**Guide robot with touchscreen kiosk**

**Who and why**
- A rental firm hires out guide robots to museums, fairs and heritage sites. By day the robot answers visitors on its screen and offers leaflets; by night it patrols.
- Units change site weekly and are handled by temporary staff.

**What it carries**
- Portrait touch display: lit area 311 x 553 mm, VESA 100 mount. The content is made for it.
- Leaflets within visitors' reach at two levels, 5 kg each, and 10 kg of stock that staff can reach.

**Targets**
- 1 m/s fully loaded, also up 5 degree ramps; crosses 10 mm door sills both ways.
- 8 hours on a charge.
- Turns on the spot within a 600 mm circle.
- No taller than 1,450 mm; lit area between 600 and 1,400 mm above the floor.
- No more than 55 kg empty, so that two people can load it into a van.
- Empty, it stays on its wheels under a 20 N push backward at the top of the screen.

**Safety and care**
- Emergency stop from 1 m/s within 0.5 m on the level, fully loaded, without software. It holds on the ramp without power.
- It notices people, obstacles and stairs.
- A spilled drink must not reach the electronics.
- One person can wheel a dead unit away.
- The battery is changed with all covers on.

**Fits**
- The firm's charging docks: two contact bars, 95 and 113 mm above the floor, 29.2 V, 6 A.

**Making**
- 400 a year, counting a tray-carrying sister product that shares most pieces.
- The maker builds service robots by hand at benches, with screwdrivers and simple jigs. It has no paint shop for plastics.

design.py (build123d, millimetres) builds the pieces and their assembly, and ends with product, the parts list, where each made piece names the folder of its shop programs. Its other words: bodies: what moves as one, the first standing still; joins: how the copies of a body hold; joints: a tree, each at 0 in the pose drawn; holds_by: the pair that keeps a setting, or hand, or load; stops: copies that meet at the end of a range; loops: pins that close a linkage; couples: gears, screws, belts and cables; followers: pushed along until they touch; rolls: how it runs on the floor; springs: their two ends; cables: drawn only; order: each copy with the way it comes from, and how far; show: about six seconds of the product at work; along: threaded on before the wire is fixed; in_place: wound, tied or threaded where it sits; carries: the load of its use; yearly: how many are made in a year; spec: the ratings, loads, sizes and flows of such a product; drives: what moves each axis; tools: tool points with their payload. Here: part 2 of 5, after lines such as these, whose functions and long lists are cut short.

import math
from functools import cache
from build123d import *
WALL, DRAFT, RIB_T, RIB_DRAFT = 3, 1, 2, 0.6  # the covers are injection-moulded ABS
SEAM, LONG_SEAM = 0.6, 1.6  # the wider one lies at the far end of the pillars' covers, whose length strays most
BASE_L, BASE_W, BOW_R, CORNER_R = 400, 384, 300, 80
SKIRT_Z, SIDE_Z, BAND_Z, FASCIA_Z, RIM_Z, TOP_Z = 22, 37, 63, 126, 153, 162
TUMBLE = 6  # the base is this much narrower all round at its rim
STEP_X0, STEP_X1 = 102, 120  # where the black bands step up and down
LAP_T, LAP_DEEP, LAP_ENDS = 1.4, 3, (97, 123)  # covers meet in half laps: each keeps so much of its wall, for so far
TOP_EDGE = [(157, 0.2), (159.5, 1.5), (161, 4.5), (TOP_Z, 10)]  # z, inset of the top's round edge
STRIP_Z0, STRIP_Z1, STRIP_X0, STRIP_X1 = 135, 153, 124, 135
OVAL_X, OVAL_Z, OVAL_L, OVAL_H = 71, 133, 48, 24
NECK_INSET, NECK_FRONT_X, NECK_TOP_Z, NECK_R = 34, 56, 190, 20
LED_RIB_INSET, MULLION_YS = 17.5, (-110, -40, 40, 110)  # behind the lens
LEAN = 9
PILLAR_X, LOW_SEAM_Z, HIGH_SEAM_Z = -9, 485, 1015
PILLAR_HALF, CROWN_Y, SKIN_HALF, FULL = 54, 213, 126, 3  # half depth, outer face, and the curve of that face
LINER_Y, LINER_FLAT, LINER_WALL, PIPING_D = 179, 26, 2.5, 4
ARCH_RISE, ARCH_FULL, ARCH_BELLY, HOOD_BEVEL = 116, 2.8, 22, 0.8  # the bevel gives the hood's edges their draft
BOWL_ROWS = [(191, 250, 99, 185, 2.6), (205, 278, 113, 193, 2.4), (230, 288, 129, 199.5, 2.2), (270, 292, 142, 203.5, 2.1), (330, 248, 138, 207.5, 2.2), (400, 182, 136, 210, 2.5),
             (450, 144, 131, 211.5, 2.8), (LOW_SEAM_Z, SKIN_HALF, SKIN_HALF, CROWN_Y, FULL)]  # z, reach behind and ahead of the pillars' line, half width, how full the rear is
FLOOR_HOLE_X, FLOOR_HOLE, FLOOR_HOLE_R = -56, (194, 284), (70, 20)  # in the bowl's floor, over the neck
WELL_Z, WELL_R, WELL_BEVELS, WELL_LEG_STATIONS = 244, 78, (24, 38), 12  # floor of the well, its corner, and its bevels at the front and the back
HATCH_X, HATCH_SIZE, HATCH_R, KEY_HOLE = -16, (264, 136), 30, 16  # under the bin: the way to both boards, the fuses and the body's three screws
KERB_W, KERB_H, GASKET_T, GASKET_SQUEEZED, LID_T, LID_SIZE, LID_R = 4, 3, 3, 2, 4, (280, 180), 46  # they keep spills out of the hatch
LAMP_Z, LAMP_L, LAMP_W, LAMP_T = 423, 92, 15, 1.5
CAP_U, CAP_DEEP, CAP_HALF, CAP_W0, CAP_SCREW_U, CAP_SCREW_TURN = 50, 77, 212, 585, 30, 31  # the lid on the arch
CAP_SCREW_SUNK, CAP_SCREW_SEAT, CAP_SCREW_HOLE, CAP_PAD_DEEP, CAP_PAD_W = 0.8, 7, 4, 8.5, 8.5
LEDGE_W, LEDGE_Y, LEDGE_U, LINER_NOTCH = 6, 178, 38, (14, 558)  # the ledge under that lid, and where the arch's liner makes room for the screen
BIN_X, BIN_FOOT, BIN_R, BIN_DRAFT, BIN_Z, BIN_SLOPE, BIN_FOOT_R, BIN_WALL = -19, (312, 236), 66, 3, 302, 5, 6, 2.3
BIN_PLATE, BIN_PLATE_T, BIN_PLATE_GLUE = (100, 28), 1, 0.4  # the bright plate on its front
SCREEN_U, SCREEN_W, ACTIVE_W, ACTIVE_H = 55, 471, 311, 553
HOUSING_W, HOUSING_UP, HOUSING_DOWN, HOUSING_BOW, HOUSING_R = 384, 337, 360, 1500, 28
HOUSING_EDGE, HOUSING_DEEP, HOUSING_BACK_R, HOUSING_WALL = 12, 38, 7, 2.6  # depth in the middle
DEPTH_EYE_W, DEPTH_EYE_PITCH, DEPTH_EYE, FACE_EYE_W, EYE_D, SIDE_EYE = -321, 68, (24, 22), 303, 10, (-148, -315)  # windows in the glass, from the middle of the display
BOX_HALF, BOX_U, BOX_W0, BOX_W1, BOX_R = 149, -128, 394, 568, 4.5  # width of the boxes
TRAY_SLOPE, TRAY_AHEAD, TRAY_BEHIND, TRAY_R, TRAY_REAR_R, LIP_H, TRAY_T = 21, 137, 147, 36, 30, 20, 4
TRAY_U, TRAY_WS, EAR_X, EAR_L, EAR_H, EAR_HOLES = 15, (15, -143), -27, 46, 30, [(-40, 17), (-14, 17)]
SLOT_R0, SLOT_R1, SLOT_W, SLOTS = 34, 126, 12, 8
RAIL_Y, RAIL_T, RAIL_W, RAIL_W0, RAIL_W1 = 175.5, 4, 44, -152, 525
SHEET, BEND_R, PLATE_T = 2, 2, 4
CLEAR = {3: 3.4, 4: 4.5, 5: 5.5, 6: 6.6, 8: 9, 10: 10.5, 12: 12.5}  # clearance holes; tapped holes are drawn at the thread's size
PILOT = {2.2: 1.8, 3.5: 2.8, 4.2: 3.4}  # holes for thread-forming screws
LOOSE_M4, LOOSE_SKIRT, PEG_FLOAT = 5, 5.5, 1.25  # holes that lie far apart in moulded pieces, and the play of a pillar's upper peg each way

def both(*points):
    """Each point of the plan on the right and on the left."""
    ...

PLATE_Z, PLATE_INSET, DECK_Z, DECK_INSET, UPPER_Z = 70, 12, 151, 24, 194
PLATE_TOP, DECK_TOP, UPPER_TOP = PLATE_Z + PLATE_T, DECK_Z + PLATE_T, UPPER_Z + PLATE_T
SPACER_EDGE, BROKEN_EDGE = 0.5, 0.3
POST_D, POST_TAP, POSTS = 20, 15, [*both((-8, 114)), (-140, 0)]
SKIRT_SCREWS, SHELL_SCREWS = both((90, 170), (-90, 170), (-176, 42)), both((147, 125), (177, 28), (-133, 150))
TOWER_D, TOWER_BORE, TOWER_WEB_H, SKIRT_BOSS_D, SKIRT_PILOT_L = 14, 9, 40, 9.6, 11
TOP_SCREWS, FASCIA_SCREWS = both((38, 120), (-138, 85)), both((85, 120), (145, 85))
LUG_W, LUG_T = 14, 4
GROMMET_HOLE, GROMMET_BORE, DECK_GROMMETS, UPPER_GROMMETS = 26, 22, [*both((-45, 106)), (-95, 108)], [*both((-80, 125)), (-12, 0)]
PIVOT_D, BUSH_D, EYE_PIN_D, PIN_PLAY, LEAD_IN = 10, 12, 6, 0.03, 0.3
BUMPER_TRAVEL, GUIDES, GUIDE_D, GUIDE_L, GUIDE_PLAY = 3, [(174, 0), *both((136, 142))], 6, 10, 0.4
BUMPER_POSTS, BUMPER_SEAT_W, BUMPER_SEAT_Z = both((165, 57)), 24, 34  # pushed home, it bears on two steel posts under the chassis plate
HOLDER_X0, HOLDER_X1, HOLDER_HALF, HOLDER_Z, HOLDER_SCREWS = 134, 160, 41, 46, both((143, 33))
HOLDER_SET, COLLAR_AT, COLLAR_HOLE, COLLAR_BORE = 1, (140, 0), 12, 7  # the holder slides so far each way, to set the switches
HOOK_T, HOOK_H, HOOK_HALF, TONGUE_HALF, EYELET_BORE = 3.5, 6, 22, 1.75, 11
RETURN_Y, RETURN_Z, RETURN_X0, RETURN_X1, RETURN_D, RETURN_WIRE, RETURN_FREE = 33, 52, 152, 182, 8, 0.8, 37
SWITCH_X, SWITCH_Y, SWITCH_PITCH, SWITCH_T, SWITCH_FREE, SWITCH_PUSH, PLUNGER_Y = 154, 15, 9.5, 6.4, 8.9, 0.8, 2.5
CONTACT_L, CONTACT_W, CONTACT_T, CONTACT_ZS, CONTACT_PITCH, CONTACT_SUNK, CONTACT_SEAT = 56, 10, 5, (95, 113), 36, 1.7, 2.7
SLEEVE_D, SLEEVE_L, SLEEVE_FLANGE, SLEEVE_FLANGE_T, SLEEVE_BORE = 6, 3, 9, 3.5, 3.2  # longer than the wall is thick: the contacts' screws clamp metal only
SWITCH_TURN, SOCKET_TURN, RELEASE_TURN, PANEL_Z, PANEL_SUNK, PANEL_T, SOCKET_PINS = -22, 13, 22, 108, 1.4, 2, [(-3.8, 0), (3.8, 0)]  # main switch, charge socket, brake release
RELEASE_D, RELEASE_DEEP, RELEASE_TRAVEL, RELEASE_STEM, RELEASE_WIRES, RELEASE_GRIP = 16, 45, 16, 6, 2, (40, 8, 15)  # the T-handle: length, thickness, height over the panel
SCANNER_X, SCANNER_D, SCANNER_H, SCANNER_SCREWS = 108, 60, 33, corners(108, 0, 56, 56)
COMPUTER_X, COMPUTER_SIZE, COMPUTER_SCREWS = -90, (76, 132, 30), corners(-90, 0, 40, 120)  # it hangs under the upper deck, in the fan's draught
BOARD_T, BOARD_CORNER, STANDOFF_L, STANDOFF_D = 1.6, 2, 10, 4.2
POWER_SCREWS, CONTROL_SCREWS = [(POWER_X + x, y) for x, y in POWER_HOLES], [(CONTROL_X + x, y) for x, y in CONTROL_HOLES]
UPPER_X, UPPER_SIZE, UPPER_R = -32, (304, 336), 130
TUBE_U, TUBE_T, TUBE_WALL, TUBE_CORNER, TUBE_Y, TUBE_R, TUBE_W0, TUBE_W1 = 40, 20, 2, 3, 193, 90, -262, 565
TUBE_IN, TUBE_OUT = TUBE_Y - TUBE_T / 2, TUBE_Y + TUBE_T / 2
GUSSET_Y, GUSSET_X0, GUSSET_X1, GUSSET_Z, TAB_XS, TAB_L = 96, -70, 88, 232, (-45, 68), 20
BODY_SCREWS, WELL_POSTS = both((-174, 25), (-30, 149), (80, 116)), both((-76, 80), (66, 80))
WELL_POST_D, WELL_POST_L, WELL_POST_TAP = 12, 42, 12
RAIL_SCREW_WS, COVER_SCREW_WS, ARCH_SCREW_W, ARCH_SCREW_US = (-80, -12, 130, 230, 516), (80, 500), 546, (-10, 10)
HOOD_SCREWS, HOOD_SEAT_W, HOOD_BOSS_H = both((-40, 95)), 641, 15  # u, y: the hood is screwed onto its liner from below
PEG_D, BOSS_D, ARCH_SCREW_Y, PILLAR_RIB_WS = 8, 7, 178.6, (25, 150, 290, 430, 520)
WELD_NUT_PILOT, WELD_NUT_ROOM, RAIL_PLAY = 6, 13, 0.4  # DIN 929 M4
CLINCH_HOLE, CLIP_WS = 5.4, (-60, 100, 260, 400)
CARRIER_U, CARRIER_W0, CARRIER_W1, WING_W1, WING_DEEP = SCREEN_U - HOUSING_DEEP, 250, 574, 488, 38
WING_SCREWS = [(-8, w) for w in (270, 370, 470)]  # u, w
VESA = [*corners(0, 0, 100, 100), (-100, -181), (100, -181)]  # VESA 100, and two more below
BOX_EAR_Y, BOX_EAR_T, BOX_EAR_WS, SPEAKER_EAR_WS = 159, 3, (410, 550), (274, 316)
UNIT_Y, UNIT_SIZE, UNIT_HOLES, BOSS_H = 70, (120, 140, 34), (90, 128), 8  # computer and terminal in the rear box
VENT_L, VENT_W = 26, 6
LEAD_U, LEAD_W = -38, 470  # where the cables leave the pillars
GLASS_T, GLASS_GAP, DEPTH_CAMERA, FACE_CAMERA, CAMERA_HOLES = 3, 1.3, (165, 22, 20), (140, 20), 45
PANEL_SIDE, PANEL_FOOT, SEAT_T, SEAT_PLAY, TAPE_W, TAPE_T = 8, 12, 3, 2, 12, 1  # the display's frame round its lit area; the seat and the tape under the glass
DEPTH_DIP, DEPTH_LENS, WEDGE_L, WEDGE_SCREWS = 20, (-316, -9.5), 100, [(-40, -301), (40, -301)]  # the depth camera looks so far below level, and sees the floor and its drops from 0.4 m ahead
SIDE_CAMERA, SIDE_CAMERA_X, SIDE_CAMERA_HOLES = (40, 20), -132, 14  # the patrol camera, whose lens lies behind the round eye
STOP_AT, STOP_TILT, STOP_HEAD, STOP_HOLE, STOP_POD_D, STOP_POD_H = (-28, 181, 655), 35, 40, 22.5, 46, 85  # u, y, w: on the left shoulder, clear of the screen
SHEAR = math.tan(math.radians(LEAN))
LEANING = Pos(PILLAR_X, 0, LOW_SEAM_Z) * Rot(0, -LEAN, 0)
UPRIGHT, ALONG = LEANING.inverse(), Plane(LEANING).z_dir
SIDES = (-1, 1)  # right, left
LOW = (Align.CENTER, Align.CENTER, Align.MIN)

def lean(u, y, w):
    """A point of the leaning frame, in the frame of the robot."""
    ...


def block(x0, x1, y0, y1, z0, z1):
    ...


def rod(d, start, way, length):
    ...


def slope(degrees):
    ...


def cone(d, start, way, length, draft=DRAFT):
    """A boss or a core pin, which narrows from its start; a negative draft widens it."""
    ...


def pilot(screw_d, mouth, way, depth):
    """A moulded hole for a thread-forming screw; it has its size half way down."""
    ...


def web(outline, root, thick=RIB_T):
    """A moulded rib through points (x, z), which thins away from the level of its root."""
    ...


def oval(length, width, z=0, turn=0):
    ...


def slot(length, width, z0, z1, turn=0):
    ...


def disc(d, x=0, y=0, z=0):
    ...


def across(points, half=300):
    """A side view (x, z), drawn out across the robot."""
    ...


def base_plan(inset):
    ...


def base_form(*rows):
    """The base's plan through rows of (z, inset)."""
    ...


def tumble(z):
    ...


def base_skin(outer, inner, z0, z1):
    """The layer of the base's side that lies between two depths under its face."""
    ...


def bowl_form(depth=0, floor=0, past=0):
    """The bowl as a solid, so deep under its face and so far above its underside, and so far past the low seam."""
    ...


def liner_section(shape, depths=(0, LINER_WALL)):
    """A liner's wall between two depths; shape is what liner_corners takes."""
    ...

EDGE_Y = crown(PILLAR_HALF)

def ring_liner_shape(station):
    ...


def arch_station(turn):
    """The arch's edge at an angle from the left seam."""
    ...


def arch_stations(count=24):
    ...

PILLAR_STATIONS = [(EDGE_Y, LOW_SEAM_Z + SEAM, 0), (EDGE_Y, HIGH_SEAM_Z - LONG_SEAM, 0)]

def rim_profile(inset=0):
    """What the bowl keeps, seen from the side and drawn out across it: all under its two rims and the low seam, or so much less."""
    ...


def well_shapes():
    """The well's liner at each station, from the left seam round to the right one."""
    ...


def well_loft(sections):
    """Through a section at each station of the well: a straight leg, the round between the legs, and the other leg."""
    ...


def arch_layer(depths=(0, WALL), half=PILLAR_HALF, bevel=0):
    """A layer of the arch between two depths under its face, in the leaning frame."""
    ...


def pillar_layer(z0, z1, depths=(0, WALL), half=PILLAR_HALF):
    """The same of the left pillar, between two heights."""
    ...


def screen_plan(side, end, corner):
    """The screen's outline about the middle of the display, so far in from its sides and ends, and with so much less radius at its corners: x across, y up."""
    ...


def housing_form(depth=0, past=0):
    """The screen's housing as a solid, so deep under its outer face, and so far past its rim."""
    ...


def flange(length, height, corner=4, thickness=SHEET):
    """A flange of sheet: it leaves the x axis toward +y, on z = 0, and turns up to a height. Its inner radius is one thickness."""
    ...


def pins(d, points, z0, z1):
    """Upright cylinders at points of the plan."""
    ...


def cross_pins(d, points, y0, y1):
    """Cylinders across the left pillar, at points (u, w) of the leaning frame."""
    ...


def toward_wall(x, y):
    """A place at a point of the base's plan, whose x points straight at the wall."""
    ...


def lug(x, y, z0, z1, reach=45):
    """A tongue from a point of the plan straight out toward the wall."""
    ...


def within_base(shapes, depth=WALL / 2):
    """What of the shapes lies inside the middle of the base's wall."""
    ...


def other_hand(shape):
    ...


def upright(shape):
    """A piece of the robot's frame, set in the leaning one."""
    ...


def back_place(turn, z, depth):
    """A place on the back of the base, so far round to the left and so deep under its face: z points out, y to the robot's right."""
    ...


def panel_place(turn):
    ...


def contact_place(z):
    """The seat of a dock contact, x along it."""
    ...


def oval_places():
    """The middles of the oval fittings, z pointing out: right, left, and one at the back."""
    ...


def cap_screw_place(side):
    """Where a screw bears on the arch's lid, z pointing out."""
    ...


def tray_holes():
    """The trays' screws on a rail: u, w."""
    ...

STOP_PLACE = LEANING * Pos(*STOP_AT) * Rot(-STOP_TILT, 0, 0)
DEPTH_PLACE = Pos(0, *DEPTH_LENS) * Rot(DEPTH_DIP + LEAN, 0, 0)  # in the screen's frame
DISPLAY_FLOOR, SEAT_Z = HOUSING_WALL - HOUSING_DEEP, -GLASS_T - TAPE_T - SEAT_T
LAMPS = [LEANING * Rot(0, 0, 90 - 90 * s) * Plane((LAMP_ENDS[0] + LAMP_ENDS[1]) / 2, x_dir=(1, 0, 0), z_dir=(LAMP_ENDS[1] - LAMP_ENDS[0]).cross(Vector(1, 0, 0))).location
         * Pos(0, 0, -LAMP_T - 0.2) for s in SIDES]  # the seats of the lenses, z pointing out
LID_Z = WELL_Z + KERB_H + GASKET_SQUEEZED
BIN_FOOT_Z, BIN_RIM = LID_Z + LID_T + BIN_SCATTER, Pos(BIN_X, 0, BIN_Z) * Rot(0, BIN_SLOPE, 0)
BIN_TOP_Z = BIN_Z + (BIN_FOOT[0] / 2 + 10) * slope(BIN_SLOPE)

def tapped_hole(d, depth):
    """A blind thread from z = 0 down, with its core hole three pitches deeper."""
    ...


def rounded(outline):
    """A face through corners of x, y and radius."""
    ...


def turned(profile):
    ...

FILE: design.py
# ---------------------------------------------------------------- covers of the base
def step_line(gap):
    """The top of the skirt and the bumper seen from the side, so far above the seam."""
    return [(-300, BAND_Z + gap), (-STEP_X1 + gap, BAND_Z + gap), (-STEP_X0 + gap, SIDE_Z + gap), (STEP_X0 - gap, SIDE_Z + gap), (STEP_X1 - gap, BAND_Z + gap), (300, BAND_Z + gap)]


def brow_line(gap):
    """The top of the white shell seen from the side, so far above the seam."""
    return [(300, FASCIA_Z + gap), (STEP_X1 + gap, FASCIA_Z + gap), (STEP_X0 + gap, RIM_Z + gap), (-300, RIM_Z + gap)]


@cache
def base_wall():
    return base_skin(0, WALL, SKIRT_Z, TOP_EDGE[0][0])


def under(line):
    return across([*line, (line[-1][0], -100), (line[0][0], -100)])


def inside_base(depth):
    return base_form((0, tumble(0) + depth), (TOP_Z + 10, tumble(TOP_Z + 10) + depth))


def tower_top(x):
    """The floor of the shell's half lap, at which its screw towers end."""
    return (FASCIA_Z if x > 0 else RIM_Z) - LAP_DEEP


def brow_laps(depth, past=0):
    """The half lap between shell and top, behind the step and ahead of it: what lies so deep under the face there. It stands upright, and reaches so far past the top's tongues."""
    return [base_form(*((z + dz, tumble(z) + depth - dz * slope(RIB_DRAFT)) for dz in (-LAP_DEEP, 1))) & block(x0 - past, x1 + past, -300, 300, 0, 200)
            for z, x0, x1 in ((RIM_Z, -300, LAP_ENDS[0]), (FASCIA_Z, LAP_ENDS[1], 300))]


def shell_side_cuts(reach=5):
    """On the right, on the left and at the back, each along the way of a slide of the mould: seats and windows of the oval fittings.
    At the back also the seats of the dock contacts, and spot faces and holes for charge socket, main switch and brake release."""
    def seat(face, way):
        return Solid.extrude(face, Vector(way) * reach)

    def hole(face, way):
        return Solid.extrude(Pos(Vector(way) * -2.5) * face, Vector(way) * (reach + 2.5))

    back = (-1, 0, 0)
    cuts = [[seat(place * oval(OVAL_L + 0.4, OVAL_H + 0.4, -1.2), way), hole(place * oval(OVAL_L - 5.4, OVAL_H - 5.4, -2.5), way)] for place, way in zip(oval_places(), ((0, -1, 0), (0, 1, 0), back))]
    for place in map(contact_place, CONTACT_ZS):
        cuts[-1] += [seat(place * oval(CONTACT_L + 0.6, CONTACT_W + 0.6), back), *(hole(place * disc(CLEAR[SLEEVE_D], s * CONTACT_PITCH / 2, 0, -CONTACT_SEAT / 2), back) for s in SIDES)]
    for turn, d, flat in ((SOCKET_TURN, 16.3, 27), (SWITCH_TURN, 22.3, 31), (RELEASE_TURN, RELEASE_D + 0.3, 23)):
        cuts[-1] += [seat(panel_place(turn) * disc(flat), back), hole(panel_place(turn) * disc(d + PANEL_T * slope(abs(turn)), z=-PANEL_T / 2), back)]
    return cuts


def make_base_shell():
    """One ring, which stands on the chassis plate by six screw towers."""
    flats = [panel_place(turn) * Pos(0, 0, -PANEL_T) for turn in (SOCKET_TURN, SWITCH_TURN, RELEASE_TURN)] + [back_place(0, PANEL_Z, CONTACT_SUNK + CONTACT_SEAT)]
    room = inside_base(WALL) - [place * block(-150, 150, -40, 40, 0, 10) for place in flats]  # flat inside, for nuts and sleeves
    with BuildPart() as shell:
        add((inside_base(0) - room) & across(step_line(SEAM / 2) + brow_line(-SEAM / 2)))
        add(brow_laps(LAP_T, SEAM), mode=Mode.SUBTRACT)
        for x, y in SHELL_SCREWS:
            (place, wall), top = toward_wall(x, y), tower_top(x)
            add(cone(TOWER_D, (x, y, PLATE_TOP), (0, 0, 1), top - PLATE_TOP, -RIB_DRAFT))
            add(within_base([place * web([(0, top), (wall, top), (wall, top - TOWER_WEB_H), (0, top - TOWER_WEB_H)], top)], WALL - 0.5))
            add([cone(TOWER_BORE, (x, y, PLATE_TOP + WALL), (0, 0, 1), top - PLATE_TOP, -RIB_DRAFT), *pins(LOOSE_M4, [(x, y)], PLATE_Z, top)], mode=Mode.SUBTRACT)
        add([cut for cuts in shell_side_cuts() for cut in cuts], mode=Mode.SUBTRACT)
    return shell.part


def skirt_profile(inset=0):
    return across([(-300, 0), *step_line(-SEAM / 2 - inset)[:3], (STEP_X0 - inset, SIDE_Z - SEAM / 2 - inset), (STEP_X0 + 2 - inset, 0)])


def skirt_cores(grow=0):
    """The four tall bosses of the skirt are cored from below."""
    return [cone(SKIRT_BOSS_D - 4.4 + grow, (x, y, SIDE_Z - 5), (0, 0, 1), PLATE_Z - SKIRT_PILOT_L - SIDE_Z + 3 + grow / 2, RIB_DRAFT) for x, y in SKIRT_SCREWS if abs(x) < STEP_X0]


def make_skirt():
    with BuildPart() as skirt:
        add(base_wall() & skirt_profile())
        for x, y in SKIRT_SCREWS:  # a tab at the rim, a gusset under it, and a boss that rises inside the shell to the chassis plate
            (place, wall), top = toward_wall(x, y), (SIDE_Z if abs(x) < STEP_X0 else BAND_Z) - SEAM / 2
            add(within_base([lug(x, y, top - WALL, top), place * web([(SKIRT_BOSS_D / 2 - 1, top - 1), (wall, top - 1), (wall, top - 13), (SKIRT_BOSS_D / 2 - 1, top - WALL)], top)]))
            add(cone(SKIRT_BOSS_D, (x, y, top), (0, 0, 1), PLATE_Z - top, RIB_DRAFT))
        add([pilot(4.2, (*at, PLATE_Z), (0, 0, -1), SKIRT_PILOT_L) for at in SKIRT_SCREWS] + skirt_cores(), mode=Mode.SUBTRACT)
    return skirt.part


def bumper_profile(inset=0):
    """Seen from the side, when it is pushed in."""
    x, top = STEP_X0 + LONG_SEAM + inset, BAND_Z - SEAM / 2 - inset
    return across([(x - 1, 0), (x, SIDE_Z), (STEP_X1 + SEAM + inset, top), (300, top), (300, 0)])


def bumper_gap(grow=0):
    """Between the bumper's tongue and its shelf; it widens toward the back, for the mould's slide."""
    low, high = HOLDER_Z - 1 - grow, PLATE_Z - GUIDE_L + GUIDE_PLAY + grow
    return across([(x, z + way * (BASE_L / 2 - x) * slope(RIB_DRAFT)) for x, z, way in ((70, low, -1), (220, low, -1), (220, high, 1), (70, high, 1))], RETURN_Y + 8 + grow)


def make_bumper():
    """Pushed in, it lies flush with the base."""
    sole, top, out = PLATE_Z - GUIDE_L + GUIDE_PLAY, BAND_Z - SEAM / 2, Pos(BUMPER_TRAVEL, 0, 0)
    hook, z1, (eye_x, _) = SWITCH_X - SWITCH_FREE + SWITCH_PUSH, HOLDER_Z - 1, GUIDES[0]
    with BuildSketch() as tongue:  # it ends in the hook; the middle guide screw goes in through its eyelet
        with Locations((hook, 0)):
            Rectangle(HOOK_T, 2 * HOOK_HALF, align=(Align.MAX, Align.CENTER))
            Rectangle(BASE_L / 2 + BUMPER_TRAVEL - hook, 2 * TONGUE_HALF, align=(Align.MIN, Align.CENTER))
        with Locations((eye_x, 0)):
            Circle(EYELET_BORE / 2 + WALL)
    inner = [Pos(0, 0, z1) * Solid.extrude_taper(-tongue.face(), (0, 0, -HOOK_H), RIB_DRAFT), *(lug(x, y, sole, top) for x, y in GUIDES)]
    inner = [shape - bumper_gap() for shape in inner] + [cone(RETURN_D + 3.5, (RETURN_X1 - 6, s * RETURN_Y, RETURN_Z), (1, 0, 0), 30, -RIB_DRAFT) for s in SIDES]
    for x, y in BUMPER_POSTS:  # a seat for each post, with a rib under it
        inner += [block(x + BUMPER_TRAVEL + POST_D / 4, 300, y - BUMPER_SEAT_W / 2, y + BUMPER_SEAT_W / 2, sole, top),
                  Pos(x + BUMPER_TRAVEL + POST_D / 2, y) * web([(0.1, sole + 1), (30, sole + 1), (30, BUMPER_SEAT_Z), (0.5, BUMPER_SEAT_Z)], sole + 1)]
    below = base_form(*((z, tumble(z) + WALL - 0.1) for z in (SKIRT_Z, sole)))
    shelf = base_skin(WALL / 2, 18, sole - WALL, top) - below.fillet(WALL / 2, below.edges().group_by(Axis.Z)[-1])
    with BuildPart() as bumper:
        add(out * (base_wall() & bumper_profile()))
        add(out * (shelf & block(STEP_X1 + SEAM + 2, 300, -300, 300, 0, 200)) - bumper_gap())
        add([out * shape for shape in within_base([out.inverse() * shape for shape in inner])])
        add(pins(POST_D + 2, [(x + BUMPER_TRAVEL - 1, y) for x, y in BUMPER_POSTS], sole - 1, PLATE_Z), mode=Mode.SUBTRACT)  # the seats are hollowed to the posts
        add(cone(EYELET_BORE, (eye_x, 0, z1), (0, 0, -1), HOOK_H, -DRAFT), mode=Mode.SUBTRACT)
        for x, y in GUIDES:  # a pad under the chassis plate, slotted for the shoulder screw; the middle slot's rear end keeps the bumper from coming out
            with BuildSketch(Plane.XY.offset(top)):
                with Locations((x + BUMPER_TRAVEL / 2, y)):
                    SlotCenterToCenter(BUMPER_TRAVEL, LUG_W - 1)
            extrude(amount=PLATE_Z - GUIDE_PLAY - top, taper=DRAFT)
            add(Pos(x + BUMPER_TRAVEL / 2, y) * slot(BUMPER_TRAVEL + LUG_W - 1, LUG_W - 1, sole, top) - bumper_gap())
            with BuildSketch(Plane.XY.offset(sole)):
                with Locations((x + BUMPER_TRAVEL / 2 + (0 if y else 0.35), y)):
                    SlotOverall(GUIDE_D + BUMPER_TRAVEL + (1.4 if y else 0.7), GUIDE_D + (1.4 if y else 0.6))
            extrude(amount=GUIDE_L, taper=-RIB_DRAFT, mode=Mode.SUBTRACT)
        for s in SIDES:  # the springs' cups, cored behind their seats
            add([cone(RETURN_D + 0.8, (RETURN_X1, s * RETURN_Y, RETURN_Z), (-1, 0, 0), 10, -DRAFT), cone(RETURN_D - 2, (RETURN_X1, s * RETURN_Y, RETURN_Z), (1, 0, 0), 15, RIB_DRAFT)], mode=Mode.SUBTRACT)
    return bumper.part


def switch_screws():
    return both((SWITCH_X, SWITCH_Y - SWITCH_PITCH / 2), (SWITCH_X, SWITCH_Y + SWITCH_PITCH / 2))


def make_switch_holder():
    with BuildPart() as holder:
        add(block(HOLDER_X0, HOLDER_X1, -HOLDER_HALF, HOLDER_HALF, HOLDER_Z, PLATE_Z))
        fillet(holder.edges().filter_by(Axis.Z), 2)
        add(pins(COLLAR_HOLE - 2 * HOLDER_SET, [COLLAR_AT], PLATE_Z, PLATE_TOP + 1))  # a collar keeps the leads off the plate's edge
        chamfer(holder.edges().group_by(Axis.Z)[-1], 0.5)
        add([block(HOLDER_X0, HOLDER_X1, -5, 5, HOLDER_Z, PLATE_Z - LUG_T), *pins(COLLAR_BORE, [COLLAR_AT], HOLDER_Z, PLATE_TOP + 1)], mode=Mode.SUBTRACT)
        add([rod(RETURN_D + 1, (RETURN_X0, s * RETURN_Y, RETURN_Z), (1, 0, 0), 20) for s in SIDES], mode=Mode.SUBTRACT)
        for width, top in ((CLEAR[4], PLATE_Z), (9, PLATE_Z - LUG_T)):  # slots for its screws, and for their heads
            with BuildSketch(Plane.XY.offset(HOLDER_Z)):
                with Locations(*HOLDER_SCREWS):
                    SlotCenterToCenter(2 * HOLDER_SET, width)
            extrude(amount=top - HOLDER_Z, mode=Mode.SUBTRACT)
        add(pins(PILOT[2.2], switch_screws(), HOLDER_Z, HOLDER_Z + 9), mode=Mode.SUBTRACT)
    return holder.part


def neck_plan(depth):
    with BuildSketch() as plan:
        add(base_plan(NECK_INSET + depth))
        with Locations((NECK_FRONT_X - depth, 0)):
            Rectangle(BASE_L, BASE_L, align=(Align.MIN, Align.CENTER), mode=Mode.SUBTRACT)
        fillet(plan.vertices().group_by(Axis.X)[-1], NECK_R - depth)
    return plan.face()


def neck_form(*rows):
    """The neck's plan through rows of (z, depth)."""
    return Solid.make_loft([Pos(0, 0, z) * neck_plan(depth).outer_wire() for z, depth in rows], ruled=True)


def led_rib_form(grow, z0, z1):
    """The base's plan at the front of the LED strip's rib, or so much larger."""
    return base_form(*((z, LED_RIB_INSET - grow + (TOP_Z - z) * slope(RIB_DRAFT)) for z in (z0, z1)))


def strip_outline(grow):
    return across([(STRIP_X1 - grow, STRIP_Z0 - grow), (300, STRIP_Z0 - grow), (300, STRIP_Z1 + grow), (STRIP_X0 - grow, STRIP_Z1 + grow)])


def strip_cuts():
    """The seat of the lens, and the windows behind it."""
    mullions = [block(0, 400, y - 1.5, y + 1.5, 0, 200) for y in MULLION_YS]
    return [strip_outline(0.2) - inside_base(WALL / 2), strip_outline(-2.5) - inside_base(WALL + 0.5) - mullions]


def neck_vents(reach=5):
    """At the back of the neck."""
    back = Plane.YZ.offset(NECK_INSET - BASE_L / 2).location
    return [back * Pos(9 * k, 176) * slot(18, 4, -reach, 14, 90) for k in range(-7, 8)]


def tyre_notches(grow=0):
    """The tyres rise toward the neck's foot."""
    top = TOP_Z - WALL + grow
    return [Pos(0, s * 160) * across([(-42 - grow, DECK_Z), (42 + grow, DECK_Z), (40 + grow, top), (-40 - grow, top)], 15) for s in SIDES]


def make_base_top():
    """Lid, neck and fascia are one moulding. Its rim laps inside the white shell."""
    outer = base_form((FASCIA_Z - 5, tumble(FASCIA_Z - 5)), *((z, tumble(z) + inset) for z, inset in TOP_EDGE))
    inner = base_form((FASCIA_Z - 6, tumble(FASCIA_Z - 6) + WALL), (RIM_Z + 3, TUMBLE + WALL + 0.2), (TOP_Z - WALL, TUMBLE + 8))
    middle, neck_draft, rib_draft = TOP_Z - WALL / 2, (NECK_TOP_Z - DECK_TOP) * slope(RIB_DRAFT * 1.25), (TOP_Z - STRIP_Z0) * slope(RIB_DRAFT)
    rib = led_rib_form(0, STRIP_Z0, middle) - base_form((STRIP_Z0 - 1, LED_RIB_INSET + RIB_T - rib_draft), (TOP_Z, LED_RIB_INSET + RIB_T))
    with BuildPart() as top:
        add(outer - inner - under(brow_line(SEAM - LAP_DEEP)))
        add(under(brow_line(SEAM / 2)) - brow_laps(WALL - LAP_T), mode=Mode.SUBTRACT)
        add(neck_form((DECK_TOP, 0.1), (middle, 0), (NECK_TOP_Z, neck_draft)))
        fillet([edge for face in top.faces().filter_by(Plane.XY) for wire in face.inner_wires() for edge in wire.edges() if edge.center().Z > DECK_TOP], WALL / 2)
        add(neck_form((DECK_TOP, WALL), (NECK_TOP_Z, WALL - neck_draft)), mode=Mode.SUBTRACT)
        room = Solid.extrude(Pos(0, 0, DECK_TOP) * neck_plan(WALL / 2), (0, 0, 10))
        for x, y in TOP_SCREWS:
            add(block(x - math.copysign(LUG_W / 2, x), x + math.copysign(30, x), y - LUG_W / 2, y + LUG_W / 2, DECK_TOP, DECK_TOP + 2) & room)
        add(rib & across([(STRIP_X0 + 1, STRIP_Z0), (300, STRIP_Z0), (300, TOP_Z), (STRIP_X0, TOP_Z)]))  # it carries the LED strip
        add([cone(LUG_W - 1, (x, y, DECK_TOP), (0, 0, 1), middle - DECK_TOP, -DRAFT) for x, y in FASCIA_SCREWS])
        add([cone(TOWER_BORE, (x, y, DECK_TOP + 2), (0, 0, 1), 10, -DRAFT) for x, y in FASCIA_SCREWS], mode=Mode.SUBTRACT)
        add(pins(LOOSE_M4, TOP_SCREWS + FASCIA_SCREWS, DECK_Z, TOP_Z) + pins(SCANNER_D + 2, [(SCANNER_X, 0)], DECK_TOP, TOP_Z), mode=Mode.SUBTRACT)
        add(tyre_notches() + strip_cuts() + neck_vents(), mode=Mode.SUBTRACT)
    return top.part


def make_strip_lens():
    with BuildPart() as lens:
        add(base_skin(0, WALL / 2, FASCIA_Z, TOP_Z) & strip_outline(0))
    return lens.part


def make_dock_contact():
    with BuildPart() as contact:
        with BuildSketch():
            SlotOverall(CONTACT_L, CONTACT_W)
            with GridLocations(CONTACT_PITCH, 0, 2, 1):
                Circle(1.5, mode=Mode.SUBTRACT)
        extrude(amount=CONTACT_T)
    return contact.part


def make_contact_sleeve():
    """It stands on the dock contact and carries the current through the wall; its flange keeps the contact in its seat."""
    bore, r, flange_r = SLEEVE_BORE / 2, SLEEVE_D / 2, SLEEVE_FLANGE / 2
    return turned([(bore, -SLEEVE_FLANGE_T), (flange_r, -SLEEVE_FLANGE_T), (flange_r, 0), (r, 0), (r, SLEEVE_L - LEAD_IN), (r - LEAD_IN, SLEEVE_L), (bore, SLEEVE_L)])

# ---------------------------------------------------------------- welded frame of the body
def make_upper_deck():
    with BuildPart() as deck:
        with BuildSketch(Plane.XY.offset(UPPER_Z)):
            with Locations((UPPER_X, 0)):
                RectangleRounded(*UPPER_SIZE, UPPER_R)
            with Locations(*both(*((x, GUSSET_Y) for x in TAB_XS))):
                Rectangle(TAB_L + 0.3, PLATE_T + 0.3, mode=Mode.SUBTRACT)
            holes = {CLEAR[8]: POSTS, 4: BODY_SCREWS + COMPUTER_SCREWS, CLEAR[4]: WELL_POSTS, GROMMET_HOLE: UPPER_GROMMETS, STANDOFF_D: POWER_SCREWS + CONTROL_SCREWS}
            for d, points in holes.items():
                with Locations(*points):
                    Circle(d / 2, mode=Mode.SUBTRACT)
        extrude(amount=PLATE_T)
    return deck.part


def make_well_post():
    """Four of them carry the well's liner, the hatch and the bin."""
    with BuildPart() as post:
        Cylinder(WELL_POST_D / 2, WELL_POST_L, align=LOW)
        chamfer(post.edges().filter_by(GeomType.CIRCLE), SPACER_EDGE)
        with Locations(Rot(180, 0, 0), Pos(0, 0, WELL_POST_L)):
            add(tapped_hole(4, WELL_POST_TAP), mode=Mode.SUBTRACT)
    return post.part


def make_gusset():
    """Drawn flat: its y is the robot's z."""
    x = lean(0, 0, TUBE_W0).X
    seat = [lean(u * (TUBE_U / 2 + 0.15), 0, w) for u, w in ((-1, TUBE_W0 - TUBE_T / 2), (1, TUBE_W0 - TUBE_T / 2), (1, TUBE_W0 + 40), (-1, TUBE_W0 + 40))]
    with BuildPart() as gusset:
        with BuildSketch():
            Polygon((GUSSET_X0, UPPER_TOP), (GUSSET_X1, UPPER_TOP), (GUSSET_X1, UPPER_TOP + 8), (x + 30, GUSSET_Z), (x - 32, GUSSET_Z), (GUSSET_X0, UPPER_TOP + 8), align=None)
            with Locations(*[(x, UPPER_TOP) for x in TAB_XS]):
                Rectangle(TAB_L, 2 * PLATE_T - 1)
            Polygon(*[(p.X, p.Z) for p in seat], align=None, mode=Mode.SUBTRACT)
        extrude(amount=PLATE_T / 2, both=True)
    return gusset.part


def peg_float(w):
    return PEG_FLOAT if w == COVER_SCREW_WS[-1] else 0


def upright_holes():
    """Holes in each leg: u, w, diameter in the inner wall, diameter in the outer wall. A pillar's cover is located by its lower peg, and the upper one floats."""
    pegs = [(0, w, 4.5 + 2 * peg_float(w), PEG_D + 0.5 + 2 * peg_float(w)) for w in COVER_SCREW_WS]
    return [*((0, w, WELD_NUT_PILOT, 0) for w in RAIL_SCREW_WS), *pegs, *((u, ARCH_SCREW_W, PILOT[3.5], 0) for u in ARCH_SCREW_US)]


def make_upright_frame():
    """One tube bent to a U, in the leaning frame."""
    with BuildPart() as frame:
        with BuildLine(Plane.YZ):
            FilletPolyline((-TUBE_Y, TUBE_W1), (-TUBE_Y, TUBE_W0), (TUBE_Y, TUBE_W0), (TUBE_Y, TUBE_W1), radius=TUBE_R)
        with BuildSketch(Plane.XY.offset(TUBE_W1)):
            with Locations((0, -TUBE_Y)):
                RectangleRounded(TUBE_U, TUBE_T, TUBE_CORNER)
                RectangleRounded(TUBE_U - 2 * TUBE_WALL, TUBE_T - 2 * TUBE_WALL, TUBE_CORNER - TUBE_WALL, mode=Mode.SUBTRACT)
        sweep()
        add([rod(d, (u, s * TUBE_Y, w), (0, s * way, 0), TUBE_T) for s in SIDES for u, w, *ds in upright_holes() for d, way in zip(ds, (-1, 1)) if d], mode=Mode.SUBTRACT)
    return frame.part


def make_tray_rail(brushed=True):
    """Drawn flat: x is u, y is w."""
    with BuildPart() as rail:
        with BuildSketch():
            with Locations((0, (RAIL_W0 + RAIL_W1) / 2)):
                RectangleRounded(RAIL_W, RAIL_W1 - RAIL_W0, 5)
            with Locations(*[(0, w) for w in RAIL_SCREW_WS + COVER_SCREW_WS[:-1]]):
                Circle(CLEAR[4] / 2, mode=Mode.SUBTRACT)
            with Locations((0, COVER_SCREW_WS[-1])):
                SlotCenterToCenter(2 * PEG_FLOAT, CLEAR[4], rotation=90, mode=Mode.SUBTRACT)
            with Locations(*tray_holes(), *WING_SCREWS):
                Circle(2, mode=Mode.SUBTRACT)
        extrude(amount=RAIL_T / 2, both=True)
        if brushed:
            chamfer([edge for face in rail.faces().filter_by(Plane.XY) for edge in face.outer_wire().edges()], BROKEN_EDGE)
    return rail.part


def tray_flange(length, height, brushed):
    with BuildPart() as bent:
        add(flange(length, height, 6, TRAY_T))
        if brushed:
            cut_faces = [*bent.faces().filter_by(Plane.YZ), bent.faces().sort_by(Axis.Z)[-1]]
            chamfer([edge for face in cut_faces for edge in face.edges() if edge.geom_type == GeomType.CIRCLE or not math.isclose(edge.length, TRAY_T)], BROKEN_EDGE)
            extrude(bent.faces().sort_by(Axis.Y)[0], amount=BROKEN_EDGE)
    return bent.part


def make_tray(brushed=True):
    """Its top is z = 0. Brushing breaks all its edges."""
    half = RAIL_Y - 2 * TRAY_T
    lip, ear = tray_flange(2 * (half - TRAY_R), LIP_H, brushed), tray_flange(EAR_L, EAR_H, brushed)
    with BuildPart() as tray:
        with BuildSketch():
            add(rounded([(TRAY_AHEAD, -half, TRAY_R), (TRAY_AHEAD, half, TRAY_R), (-TRAY_BEHIND, half, TRAY_REAR_R), (-TRAY_BEHIND, -half, TRAY_REAR_R)]))
            with PolarLocations((SLOT_R0 + SLOT_R1) / 2, SLOTS):
                SlotOverall(SLOT_R1 - SLOT_R0, SLOT_W, mode=Mode.SUBTRACT)
        extrude(amount=-TRAY_T)
        if brushed:
            chamfer(tray.edges().filter_by(Plane.XY), BROKEN_EDGE)
        add(Pos(TRAY_AHEAD, 0, -TRAY_T) * Rot(0, 0, -90) * lip)
        for s in SIDES:
            add(Pos(EAR_X, s * half, -TRAY_T) * Rot(0, 0, 90 - 90 * s) * ear)
        add([rod(CLEAR[4], (x, -RAIL_Y, z), (0, 1, 0), 2 * RAIL_Y) for x, z in EAR_HOLES], mode=Mode.SUBTRACT)
    return tray.part


def box_ears():
    return [(s * BOX_EAR_Y, w) for ws in (BOX_EAR_WS, SPEAKER_EAR_WS) for w in ws for s in SIDES]


def make_screen_carrier():
    """Drawn with its front at z = 0 and its wings up: x is across, y is w."""
    half = RAIL_Y - BEND_R - SHEET
    wing = flange(WING_W1 - CARRIER_W0 - 8, WING_DEEP)
    with BuildPart() as carrier:
        with BuildSketch():
            with Locations((0, (CARRIER_W0 + CARRIER_W1) / 2)):
                RectangleRounded(2 * half, CARRIER_W1 - CARRIER_W0, 6)
            with Locations(*[(x, SCREEN_W + y) for x, y in VESA]):
                Circle(CLEAR[4] / 2, mode=Mode.SUBTRACT)
            with Locations(*box_ears()):
                Circle(CLINCH_HOLE / 2, mode=Mode.SUBTRACT)
            with Locations((0, SCREEN_W)):
                Circle(22, mode=Mode.SUBTRACT)
        extrude(amount=SHEET)
        for s in SIDES:
            add(Pos(s * half, (CARRIER_W0 + 8 + WING_W1) / 2, 0) * Rot(0, 0, -90 * s) * wing)
        add([rod(CLEAR[4], (-RAIL_Y, w, CARRIER_U - u), (1, 0, 0), 2 * RAIL_Y) for u, w in WING_SCREWS], mode=Mode.SUBTRACT)
    return carrier.part


# ---------------------------------------------------------------- covers of the body; of a pair, the left one is drawn and the right one mirrored
def along_lean(face, z0, z1, level):
    """A face of the plan, true at one level, drawn along the lean between two heights."""
    return Solid.extrude(Pos((level - z0) * SHEAR, 0, z0) * face, ((z0 - z1) * SHEAR, 0, z1 - z0))


def lamp_cuts(place, reach=5):
    """Seat and window of a lamp."""
    return [place * slot(LAMP_L + 0.4, LAMP_W + 0.4, 0, reach, 90), place * slot(LAMP_L - 4, LAMP_W - 4, -WALL, 1, 90)]


def horn_tongues(depths=(WALL - LAP_T, WALL - 0.15), grow=0):
    """On top of the bowl's two horns: they lap inside the pillars' covers."""
    left = LEANING * pillar_layer(LOW_SEAM_Z - 1, LOW_SEAM_Z + LAP_DEEP + grow, depths, PILLAR_HALF - 8 + grow)
    return [left, left.mirror(Plane.XZ)]


def make_lower_body():
    """The bowl, in one piece. Its floor is screwed under the upper deck."""
    z0, (x, y), (rear, front) = BOWL_ROWS[0][0], (size / 2 for size in FLOOR_HOLE), FLOOR_HOLE_R
    holes = [Pos(FLOOR_HOLE_X, 0) * rounded([(x, -y, front), (x, y, front), (-x, y, rear), (-x, -y, rear)]),
             *(disc(LOOSE_SKIRT, *at) for at in BODY_SCREWS), *(disc(WELL_POST_D - 2, *at) for at in WELL_POSTS if at[0] > 0)]
    hollow = bowl_form(WALL, WALL, 4)
    with BuildPart() as body:
        add((bowl_form(0, 0, 2) & rim_profile()) - hollow.fillet(WALL / 2, hollow.faces().sort_by(Axis.Z)[0].edges()))
        add(horn_tongues())
        add([along_lean(hole, z0 - 1, z0 + WALL + 1, z0 + WALL / 2) for hole in holes] + [cut for place in LAMPS for cut in lamp_cuts(place)], mode=Mode.SUBTRACT)
    return upright(body.part)


def hatch_plan(grow):
    with BuildSketch() as plan:
        with Locations((HATCH_X, 0)):
            RectangleRounded(*(size + 2 * grow for size in HATCH_SIZE), HATCH_R + grow)
    return plan.face()


def rail_slots(grow=0):
    """Each rail stands in a slot of the well's liner, which is open at the top."""
    u, w = RAIL_W / 2 + RAIL_PLAY + grow, RAIL_W0 - RAIL_PLAY - grow
    wider = (20 - w) * slope(RIB_DRAFT)
    return [LEANING * Pos(0, s * LINER_Y) * across([(-u, w), (u, w), (u + wider, 20), (-u - wider, 20)], 7) for s in SIDES]


def key_places():
    """The tops of the collars round the two holes for the key."""
    return [Pos(x, y, LID_Z) * Rot(0, -LEAN, 0) for x, y in POSTS[:2]]


def make_well_liner():
    """In one piece, on four posts. A kerb round the hatch and a collar round each key's hole leave spills one way only: over the rim, at the front and the back."""
    middle, top, sole = WELL_Z - LINER_WALL / 2, WELL_Z + KERB_H, UPPER_TOP + WELL_POST_L
    with BuildPart() as liner:
        add(well_loft([liner_section(shape) for shape in well_shapes()]))
        add(along_lean(hatch_plan(KERB_W), middle, top, top))
        for x, y in WELL_POSTS:  # bosses, widest in the wall
            rows = ((sole, 0.1), (middle, 0), (LID_Z, 0.25))
            add(Solid.make_loft([Pos(x + (WELL_Z - z) * SHEAR, y, z) * Wire.make_circle(WELL_POST_D / 2 - less) for z, less in rows], ruled=True))
        for place in key_places():
            add(place * cone(KEY_HOLE + 6, (0, 0, 0), (0, 0, -1), 12, -DRAFT) - block(-300, 300, -300, 300, 0, middle))
            add(place * cone(KEY_HOLE, (0, 0, 0), (0, 0, -1), 15, RIB_DRAFT), mode=Mode.SUBTRACT)
        add([along_lean(hatch_plan(0), sole - 5, LID_Z, top), *(along_lean(disc(6, *at), sole - 1, LID_Z + 1, WELL_Z) for at in WELL_POSTS), *rail_slots()], mode=Mode.SUBTRACT)
    return upright(liner.part)


def make_hatch_lid():
    """The bin's four screws press it down."""
    with BuildPart() as lid:
        with BuildSketch():
            with Locations((HATCH_X, 0)):
                RectangleRounded(*LID_SIZE, LID_R)
            with Locations(*WELL_POSTS):
                Circle(CLEAR[4] / 2, mode=Mode.SUBTRACT)
        extrude(amount=LID_T)
    return lid.part


def make_hatch_gasket():
    with BuildPart() as gasket:
        with BuildSketch():
            add(hatch_plan(KERB_W))
            add(hatch_plan(0), mode=Mode.SUBTRACT)
        extrude(amount=GASKET_T)
    return gasket.part


@cache
def make_left_pillar_cover():
    """In the leaning frame. It laps over the bowl's horn and inside the hood. Two pegs reach into the tube, and take its screws."""
    (_, z0, _), (_, z1, _), root = *PILLAR_STATIONS, CROWN_Y - 2
    inward = Plane((0, root, 0), x_dir=(1, 0, 0), z_dir=(0, -1, 0)).location  # z runs from inside the wall to the tube, y up the pillar
    seat, clear, deep = root - TUBE_OUT, root - TUBE_OUT - 0.3, root - TUBE_OUT + 5
    with BuildPart() as cover:
        add(pillar_layer(z0, z1))
        add(pillar_layer(z1 - 1, HIGH_SEAM_Z + LAP_DEEP, (WALL - LAP_T, WALL - 0.1), PILLAR_HALF - 8))
        add(pillar_layer(z0 - 1, LOW_SEAM_Z + LAP_DEEP + SEAM, (LAP_T, 2 * WALL), PILLAR_HALF - 6), mode=Mode.SUBTRACT)
        for s in SIDES:  # two ribs along the tube keep the cover straight
            add(inward * Pos(s * 12, 0) * Rot(0, 0, 90) * web([(PILLAR_RIB_WS[0], 0), (PILLAR_RIB_WS[-1], 0), (PILLAR_RIB_WS[-1], clear), (PILLAR_RIB_WS[0], clear)], 0))
        for w in PILLAR_RIB_WS:  # ribs that straddle the tube
            half = [(28, 0), (25, deep), (TUBE_U / 2 + 0.7, deep), (TUBE_U / 2 + 0.4, clear)]
            add(inward * Pos(0, w) * web(half + [(-u, z) for u, z in half[::-1]], 0))
        for w in COVER_SCREW_WS:  # a rib each side of a peg seats on the tube
            add([inward * Pos(0, w) * web([(-12, 0), (12, 0), (12, seat), (-12, seat)], 0), inward * cone(PEG_D, (0, w, 0), (0, 0, 1), seat + 6, RIB_DRAFT)])
        add([inward * pilot(3.5, (0, w, seat + 6), (0, 0, -1), seat + 5.5) for w in COVER_SCREW_WS], mode=Mode.SUBTRACT)
    return cover.part


def make_right_pillar_cover():
    return other_hand(make_left_pillar_cover())


def liner_gate(station):
    """A place on the rear edge of a pillar's or the arch's liner, in the leaning frame: z points back, x along the edge."""
    _, rear, _, out, _ = ring_liner_shape(station)
    return Plane((UPRIGHT * Pos(rear)).position, x_dir=(0, out.Z, -out.Y), z_dir=(-1, 0, 0)).location


PILLAR_GATE, ARCH_GATE = liner_gate((EDGE_Y, (LOW_SEAM_Z + HIGH_SEAM_Z) / 2, 0)), liner_gate(arch_station(math.pi / 2))


def gate_land(place):
    """A small flat on a liner's edge takes the mould's gate."""
    return place * block(-5, 5, -0.6, 0.6, -1.2, 0.02)


@cache
def make_left_pillar_liner():
    """In the leaning frame. Its pads lie between tube and rail."""
    screws = [(0, w) for w in COVER_SCREW_WS]
    with BuildPart() as liner:
        add(UPRIGHT * Solid.make_loft([liner_section(ring_liner_shape(s)) for s in PILLAR_STATIONS], ruled=True))
        add([*cross_pins(14, screws, LINER_Y + 1.5, TUBE_IN), gate_land(PILLAR_GATE)])
        add(block(-RAIL_W / 2 - RAIL_PLAY, RAIL_W / 2 + RAIL_PLAY, RAIL_Y, RAIL_Y + RAIL_T, RAIL_W0, RAIL_W1 + RAIL_PLAY), mode=Mode.SUBTRACT)  # the rail's bed
        add(cross_pins(WELD_NUT_ROOM, [(0, w) for w in RAIL_SCREW_WS if w > 0], RAIL_Y, TUBE_Y), mode=Mode.SUBTRACT)
        add(cross_pins(LOOSE_M4, [(u, w) for u, w in tray_holes() + WING_SCREWS if w > 0], RAIL_Y, TUBE_Y), mode=Mode.SUBTRACT)  # for the screws' tips
        add([pin for u, w in screws for pin in cross_pins(LOOSE_M4 + 2 * peg_float(w), [(u, w)], RAIL_Y, TUBE_Y)], mode=Mode.SUBTRACT)
        add(Pos(LEAD_U, RAIL_Y, LEAD_W - 10) * Rot(-90, 0, 0) * slot(44, 14, 0, 25, 90), mode=Mode.SUBTRACT)  # the cables come out here
    return liner.part


def make_right_pillar_liner():
    return other_hand(make_left_pillar_liner())


def cap_region(grow):
    """In the leaning frame, as are hood, cap and liner. It widens upward by the moulds' draft."""
    with BuildPart() as region:
        for high in (0, 120):
            with BuildSketch(Plane.XY.offset(CAP_W0 - grow + high)):
                with Locations((CAP_U, 0)):
                    Ellipse(*(half + grow + high * slope(DRAFT) for half in (CAP_DEEP, CAP_HALF)))
        loft(ruled=True)
    return region.part


def screen_room():
    """What hood and cap leave free for the screen's housing; it narrows upward by the moulds' draft."""
    rows = [(SCREEN_U + 10, HOUSING_W / 2 + 1.5), (SCREEN_U - HOUSING_EDGE, HOUSING_W / 2 - 2), (SCREEN_U - HOUSING_DEEP, HOUSING_W / 2 - 42)]
    return Solid.make_loft([Wire.make_polygon([(u - clear, s * (y + clear), w) for s in SIDES for u, y in rows[::s]]) for w, clear in ((550, 2.3), (680, 0.5))], ruled=True)


def cap_pads():
    """Under the hood's ledge, for the cap's screws."""
    low, axis, high = ((UPRIGHT * cap_screw_place(1) * Pos(0, y, -CAP_PAD_DEEP)).position for y in (4.5, 0, -3.5))
    outline = [(low.Y, low.Z), (low.Y + 15, low.Z + 2), (low.Y + 15, high.Z + 20), (high.Y - 1, high.Z + 20), (high.Y, high.Z)]
    left = Pos(axis.X, 0) * Rot(0, 0, 90) * web(outline, high.Z + 20, CAP_PAD_W) & arch_layer((WALL + 1, 20), PILLAR_HALF - 2)
    return [left, left.mirror(Plane.XZ)]


def pod_form(depth=0):
    """The pod of the stop button, so deep under its face. Its outer side falls along the lean, so that it leaves the mould."""
    (u, y, w), d, run = STOP_AT, STOP_POD_D - 2 * depth, STOP_POD_H * slope(STOP_TILT + 6)
    top = UPRIGHT * STOP_PLACE * oval(d + 2, d, -depth, 90)
    foot = Pos(u, y - run / 2) * oval(d + run + 2, d + 2, w - STOP_POD_H - depth, 90)
    pod = Solid.make_loft([foot.outer_wire(), top.outer_wire()], ruled=True)
    return pod.fillet(WALL - depth / 2, pod.faces().filter_by(Plane(UPRIGHT * STOP_PLACE))[0].edges())


def make_hood(drilled=True):
    """The cap lies on a ledge round its opening. Its feet lap over the pillars' covers."""
    ledge = arch_layer((WALL / 2, 2 * WALL), PILLAR_HALF - 1) & cap_region(WALL) & block(-60, LEDGE_U, -300, 300, 0, 700)
    recess = arch_layer((-1, WALL + 0.1), PILLAR_HALF + 1) & cap_region(SEAM / 2)
    opening = cap_region(-LEDGE_W) & block(-60, 100, -LEDGE_Y, LEDGE_Y, 0, 700)
    lap = pillar_layer(HIGH_SEAM_Z - 1, HIGH_SEAM_Z + LAP_DEEP + SEAM, (LAP_T, 2 * WALL), PILLAR_HALF - 6)
    with BuildPart() as hood:
        add(arch_layer(bevel=HOOD_BEVEL))
        add(ledge)
        fillet(hood.edges(Select.NEW).sort_by(SortBy.LENGTH)[-1], WALL / 2)
        add(pod_form() & arch_layer((-60, WALL - 0.3), PILLAR_HALF + 2))
        fillet(hood.edges(Select.NEW), WALL)
        add([cone(BOSS_D, (u, y, HOOD_SEAT_W), (0, 0, 1), HOOD_BOSS_H, -DRAFT) for u, y in HOOD_SCREWS])
        add(recess, mode=Mode.SUBTRACT)
        add(cap_pads())
        add([opening, lap, lap.mirror(Plane.XZ), pod_form(WALL), *(pilot(3.5, (*at, HOOD_SEAT_W), (0, 0, 1), HOOD_BOSS_H - 3) for at in HOOD_SCREWS)], mode=Mode.SUBTRACT)
        add(screen_room(), mode=Mode.SUBTRACT)
        if drilled:
            with Locations(UPRIGHT * STOP_PLACE):
                Cylinder(STOP_HOLE / 2, 4 * WALL, mode=Mode.SUBTRACT)
            with Locations(*[UPRIGHT * cap_screw_place(s) for s in SIDES]):
                Cylinder(PILOT[3.5] / 2, 30, mode=Mode.SUBTRACT)
    return hood.part


def make_hood_cap(drilled=True):
    places = [UPRIGHT * cap_screw_place(s) for s in SIDES]
    with BuildPart() as cap:
        add(arch_layer() & cap_region(-SEAM / 2))
        add([screen_room(), *(place * cone(CAP_SCREW_SEAT, (0, 0, 0), (0, 0, 1), WALL, -55) for place in places)], mode=Mode.SUBTRACT)  # the screws' seats are dished
        if drilled:
            with Locations(*places):
                Cylinder(CAP_SCREW_HOLE / 2, 2 * WALL, mode=Mode.SUBTRACT)
    return cap.part


def arch_pads(d, y0, y1):
    """At the screws that hold the arch's liner to the tube: the right ones and the left ones."""
    return [[rod(d, (u, s * y0, ARCH_SCREW_W), (0, s, 0), y1 - y0) for u in ARCH_SCREW_US] for s in SIDES]


def liner_notch(grow=0):
    u, w = (size - grow for size in LINER_NOTCH)
    return across([(u + 1, w), (100, w - 30), (100, 700), (u - 1, 700)])


def make_hood_liner():
    """Its legs are screwed to the tube, and it carries the hood on two towers."""
    shapes = [ring_liner_shape(s) for s in arch_stations()]
    behind = UPRIGHT * Solid.make_loft([liner_section(shape, (LINER_WALL / 2, 25)) for shape in shapes])
    with BuildPart() as liner:
        add(UPRIGHT * Solid.make_loft([liner_section(shape) for shape in shapes]))
        add([cone(TOWER_D - 1.5, (*at, HOOD_SEAT_W), (0, 0, -1), 40, -DRAFT) & behind for at in HOOD_SCREWS])
        add([*(pad for pads in arch_pads(9, LINER_Y + 1, TUBE_IN) for pad in pads), gate_land(ARCH_GATE)])
        add([cone(TOWER_BORE - 1.5, (*at, HOOD_SEAT_W - LINER_WALL), (0, 0, -1), 45, -DRAFT) for at in HOOD_SCREWS] + pins(CLEAR[4], HOOD_SCREWS, HOOD_SEAT_W - 5, HOOD_SEAT_W), mode=Mode.SUBTRACT)
        add([liner_notch(), *(hole for holes in arch_pads(CLEAR[4], RAIL_Y, TUBE_Y) for hole in holes)], mode=Mode.SUBTRACT)
    return liner.part


def make_lamp_lens():
    with BuildPart() as lens:
        with BuildSketch():
            SlotOverall(LAMP_L, LAMP_W, rotation=90)
        extrude(amount=LAMP_T)
    return lens.part


def bin_form(depth=0, past=0):
    """The bin as a solid, so deep under its outer face, and so far past its height at the back."""
    with BuildPart() as tub:
        with BuildSketch(Plane.XY.offset(BIN_FOOT_Z + depth)):
            with Locations((BIN_X, 0)):
                RectangleRounded(*(size - 2 * depth for size in BIN_FOOT), BIN_R - depth)
        extrude(amount=BIN_TOP_Z + past - BIN_FOOT_Z - depth, taper=-BIN_DRAFT)
        fillet(tub.edges().group_by(Axis.Z)[0], BIN_FOOT_R - depth)
    return tub.part


def make_well_bin():
    """Its rim falls toward the front, under the lower tray."""
    with BuildPart() as well_bin:
        add(bin_form())
        add(bin_form(BIN_WALL, 1), mode=Mode.SUBTRACT)
        split(bisect_by=Plane(BIN_RIM), keep=Keep.BOTTOM)
        add(pins(CLEAR[4], WELL_POSTS, LID_Z, BIN_FOOT_Z + 2 * BIN_WALL), mode=Mode.SUBTRACT)
    return well_bin.part


def make_bin_plate():
    with BuildPart() as plate:
        with BuildSketch():
            RectangleRounded(*BIN_PLATE, 3)
        extrude(amount=BIN_PLATE_T)
    return plate.part


# ---------------------------------------------------------------- screen head and rear boxes
def housing_holes():
    """Holes in the housing's back: x, y, diameter."""
    return [*((x, y, CLEAR[4]) for x, y in VESA + WEDGE_SCREWS), *((x, y, CLEAR[3]) for x, y in camera_screws()), (0, 0, 36)]


def camera_screws():
    """In the housing's back: the face camera's, then the patrol camera's."""
    return [(s * CAMERA_HOLES / 2, FACE_EYE_W) for s in SIDES] + [(SIDE_CAMERA_X + s * SIDE_CAMERA_HOLES / 2, SIDE_EYE[1]) for s in SIDES]


def housing_vents():
    """Middles of the slots in the housing's back."""
    return [(20 * k, y) for y in (-262, 258) for k in range(-5, 6)]


def make_screen_housing():
    with BuildPart() as housing:
        add(housing_form())
        add(housing_form(HOUSING_WALL, 1), mode=Mode.SUBTRACT)
        with BuildSketch(Plane.XY.offset(-HOUSING_DEEP)):
            for x, y, d in housing_holes():
                with Locations((x, y)):
                    Circle(d / 2)
            with Locations(*housing_vents()):
                SlotOverall(VENT_L, VENT_W, rotation=90)
        extrude(amount=HOUSING_WALL, mode=Mode.SUBTRACT)
    return housing.part


def seat_plan(inset=0):
    """The outline that fills the housing at the seat's underside, or so much less."""
    edge = HOUSING_WALL + GLASS_GAP
    return screen_plan(edge + inset, edge + inset, (HOUSING_WALL + edge) / 2 + inset)


def make_glass_seat():
    """A frame that is cemented into the housing's rim. The glass is taped onto it, so that it stiffens the rim and the rim guards the glass."""
    with BuildPart() as seat:
        with BuildSketch() as plan:
            add(seat_plan())
            with Locations((0, (PANEL_SIDE - PANEL_FOOT) / 2)):
                Rectangle(ACTIVE_W + 2 * (PANEL_SIDE + SEAT_PLAY), ACTIVE_H + PANEL_SIDE + PANEL_FOOT + 2 * SEAT_PLAY, mode=Mode.SUBTRACT)
            for x, width, w in ((0, DEPTH_CAMERA[0], DEPTH_EYE_W - DEPTH_EYE[1] / 2), (0, FACE_CAMERA[0], FACE_EYE_W + FACE_CAMERA[1] / 2),
                                (SIDE_CAMERA_X, SIDE_CAMERA[0], SIDE_EYE[1] - SIDE_CAMERA[1] / 2)):
                with Locations((x, w / 2)):
                    Rectangle(width + 2 * SEAT_PLAY, abs(w) + 2 * SEAT_PLAY, mode=Mode.SUBTRACT)
            fillet(plan.face().inner_wires()[0].vertices(), SEAT_PLAY)
        extrude(amount=SEAT_T)
    return seat.part


def wedge_seats(place, size, holes):
    """Where a sensor's screws bear in its wedge, z pointing back."""
    return [place * Pos(s * holes / 2, 0, -size[2] - WALL) * Rot(0, 180, 0) for s in SIDES]


def sensor_wedge(place, size, holes, length, screws):
    """It stands on the housing's floor, and tilts a sensor down."""
    low, high = ((place * Pos(0, s * size[1] / 2, -size[2])).position for s in SIDES)
    with BuildPart() as wedge:
        with BuildSketch(Plane.YZ):
            Polygon((low.Y, DISPLAY_FLOOR), (high.Y + 2, DISPLAY_FLOOR), (high.Y + 2, high.Z), (high.Y, high.Z), (low.Y, low.Z), align=None)
        extrude(amount=length / 2, both=True)
        add(pins(PILOT[3.5], screws, DISPLAY_FLOOR, DISPLAY_FLOOR + 8.5), mode=Mode.SUBTRACT)
        with Locations(*wedge_seats(place, size, holes)):
            Cylinder(CLEAR[3] / 2, 4 * WALL, mode=Mode.SUBTRACT)
            Cylinder(3.5, 15, align=LOW, mode=Mode.SUBTRACT)
    return wedge.part


def make_camera_wedge():
    return sensor_wedge(DEPTH_PLACE, DEPTH_CAMERA, CAMERA_HOLES, WEDGE_L, WEDGE_SCREWS)


def box_form(w0, w1, back, depth=0, past=0):
    """A rear box as a solid, so deep under its face and so far past its rim; x is across, y is w, z is -u. It has its sizes at the back, and widens toward the carrier."""
    with BuildPart() as form:
        with BuildSketch(Plane.XY.offset(-back - depth)):
            with Locations((0, (w0 + w1) / 2)):
                RectangleRounded(2 * (BOX_HALF - depth), w1 - w0 - 2 * depth, BOX_R + 1 - depth)
        extrude(amount=back + depth + SHEET - CARRIER_U - past, taper=-DRAFT)
        fillet(form.edges().group_by(Axis.Z)[-1], BOX_R - depth)
    return form.part


def open_box(w0, w1, back, ears, bosses):
    """A box that is open toward the carrier, with ears on its sides and screw bosses on its floor."""
    z0, floor = SHEET - CARRIER_U, -back - WALL
    with BuildPart() as box:
        add(box_form(w0, w1, back))
        with BuildSketch(Plane.XY.offset(z0)):
            for s in SIDES:
                with Locations(*[(s * (BOX_HALF + 7), w) for w in ears]):
                    RectangleRounded(18, LUG_W + 2, 2)
                with Locations(*[(s * BOX_EAR_Y, w) for w in ears]):
                    Circle(LOOSE_M4 / 2, mode=Mode.SUBTRACT)
        extrude(amount=BOX_EAR_T)
        add(box_form(w0, w1, back, WALL, 1), mode=Mode.SUBTRACT)
        add([cone(BOSS_D, (x, y, floor - BOSS_H), (0, 0, 1), BOSS_H + 1, -DRAFT) for x, y in bosses])
        add(pins(PILOT[3.5], bosses, floor - BOSS_H, floor + 0.8), mode=Mode.SUBTRACT)
    return box.part
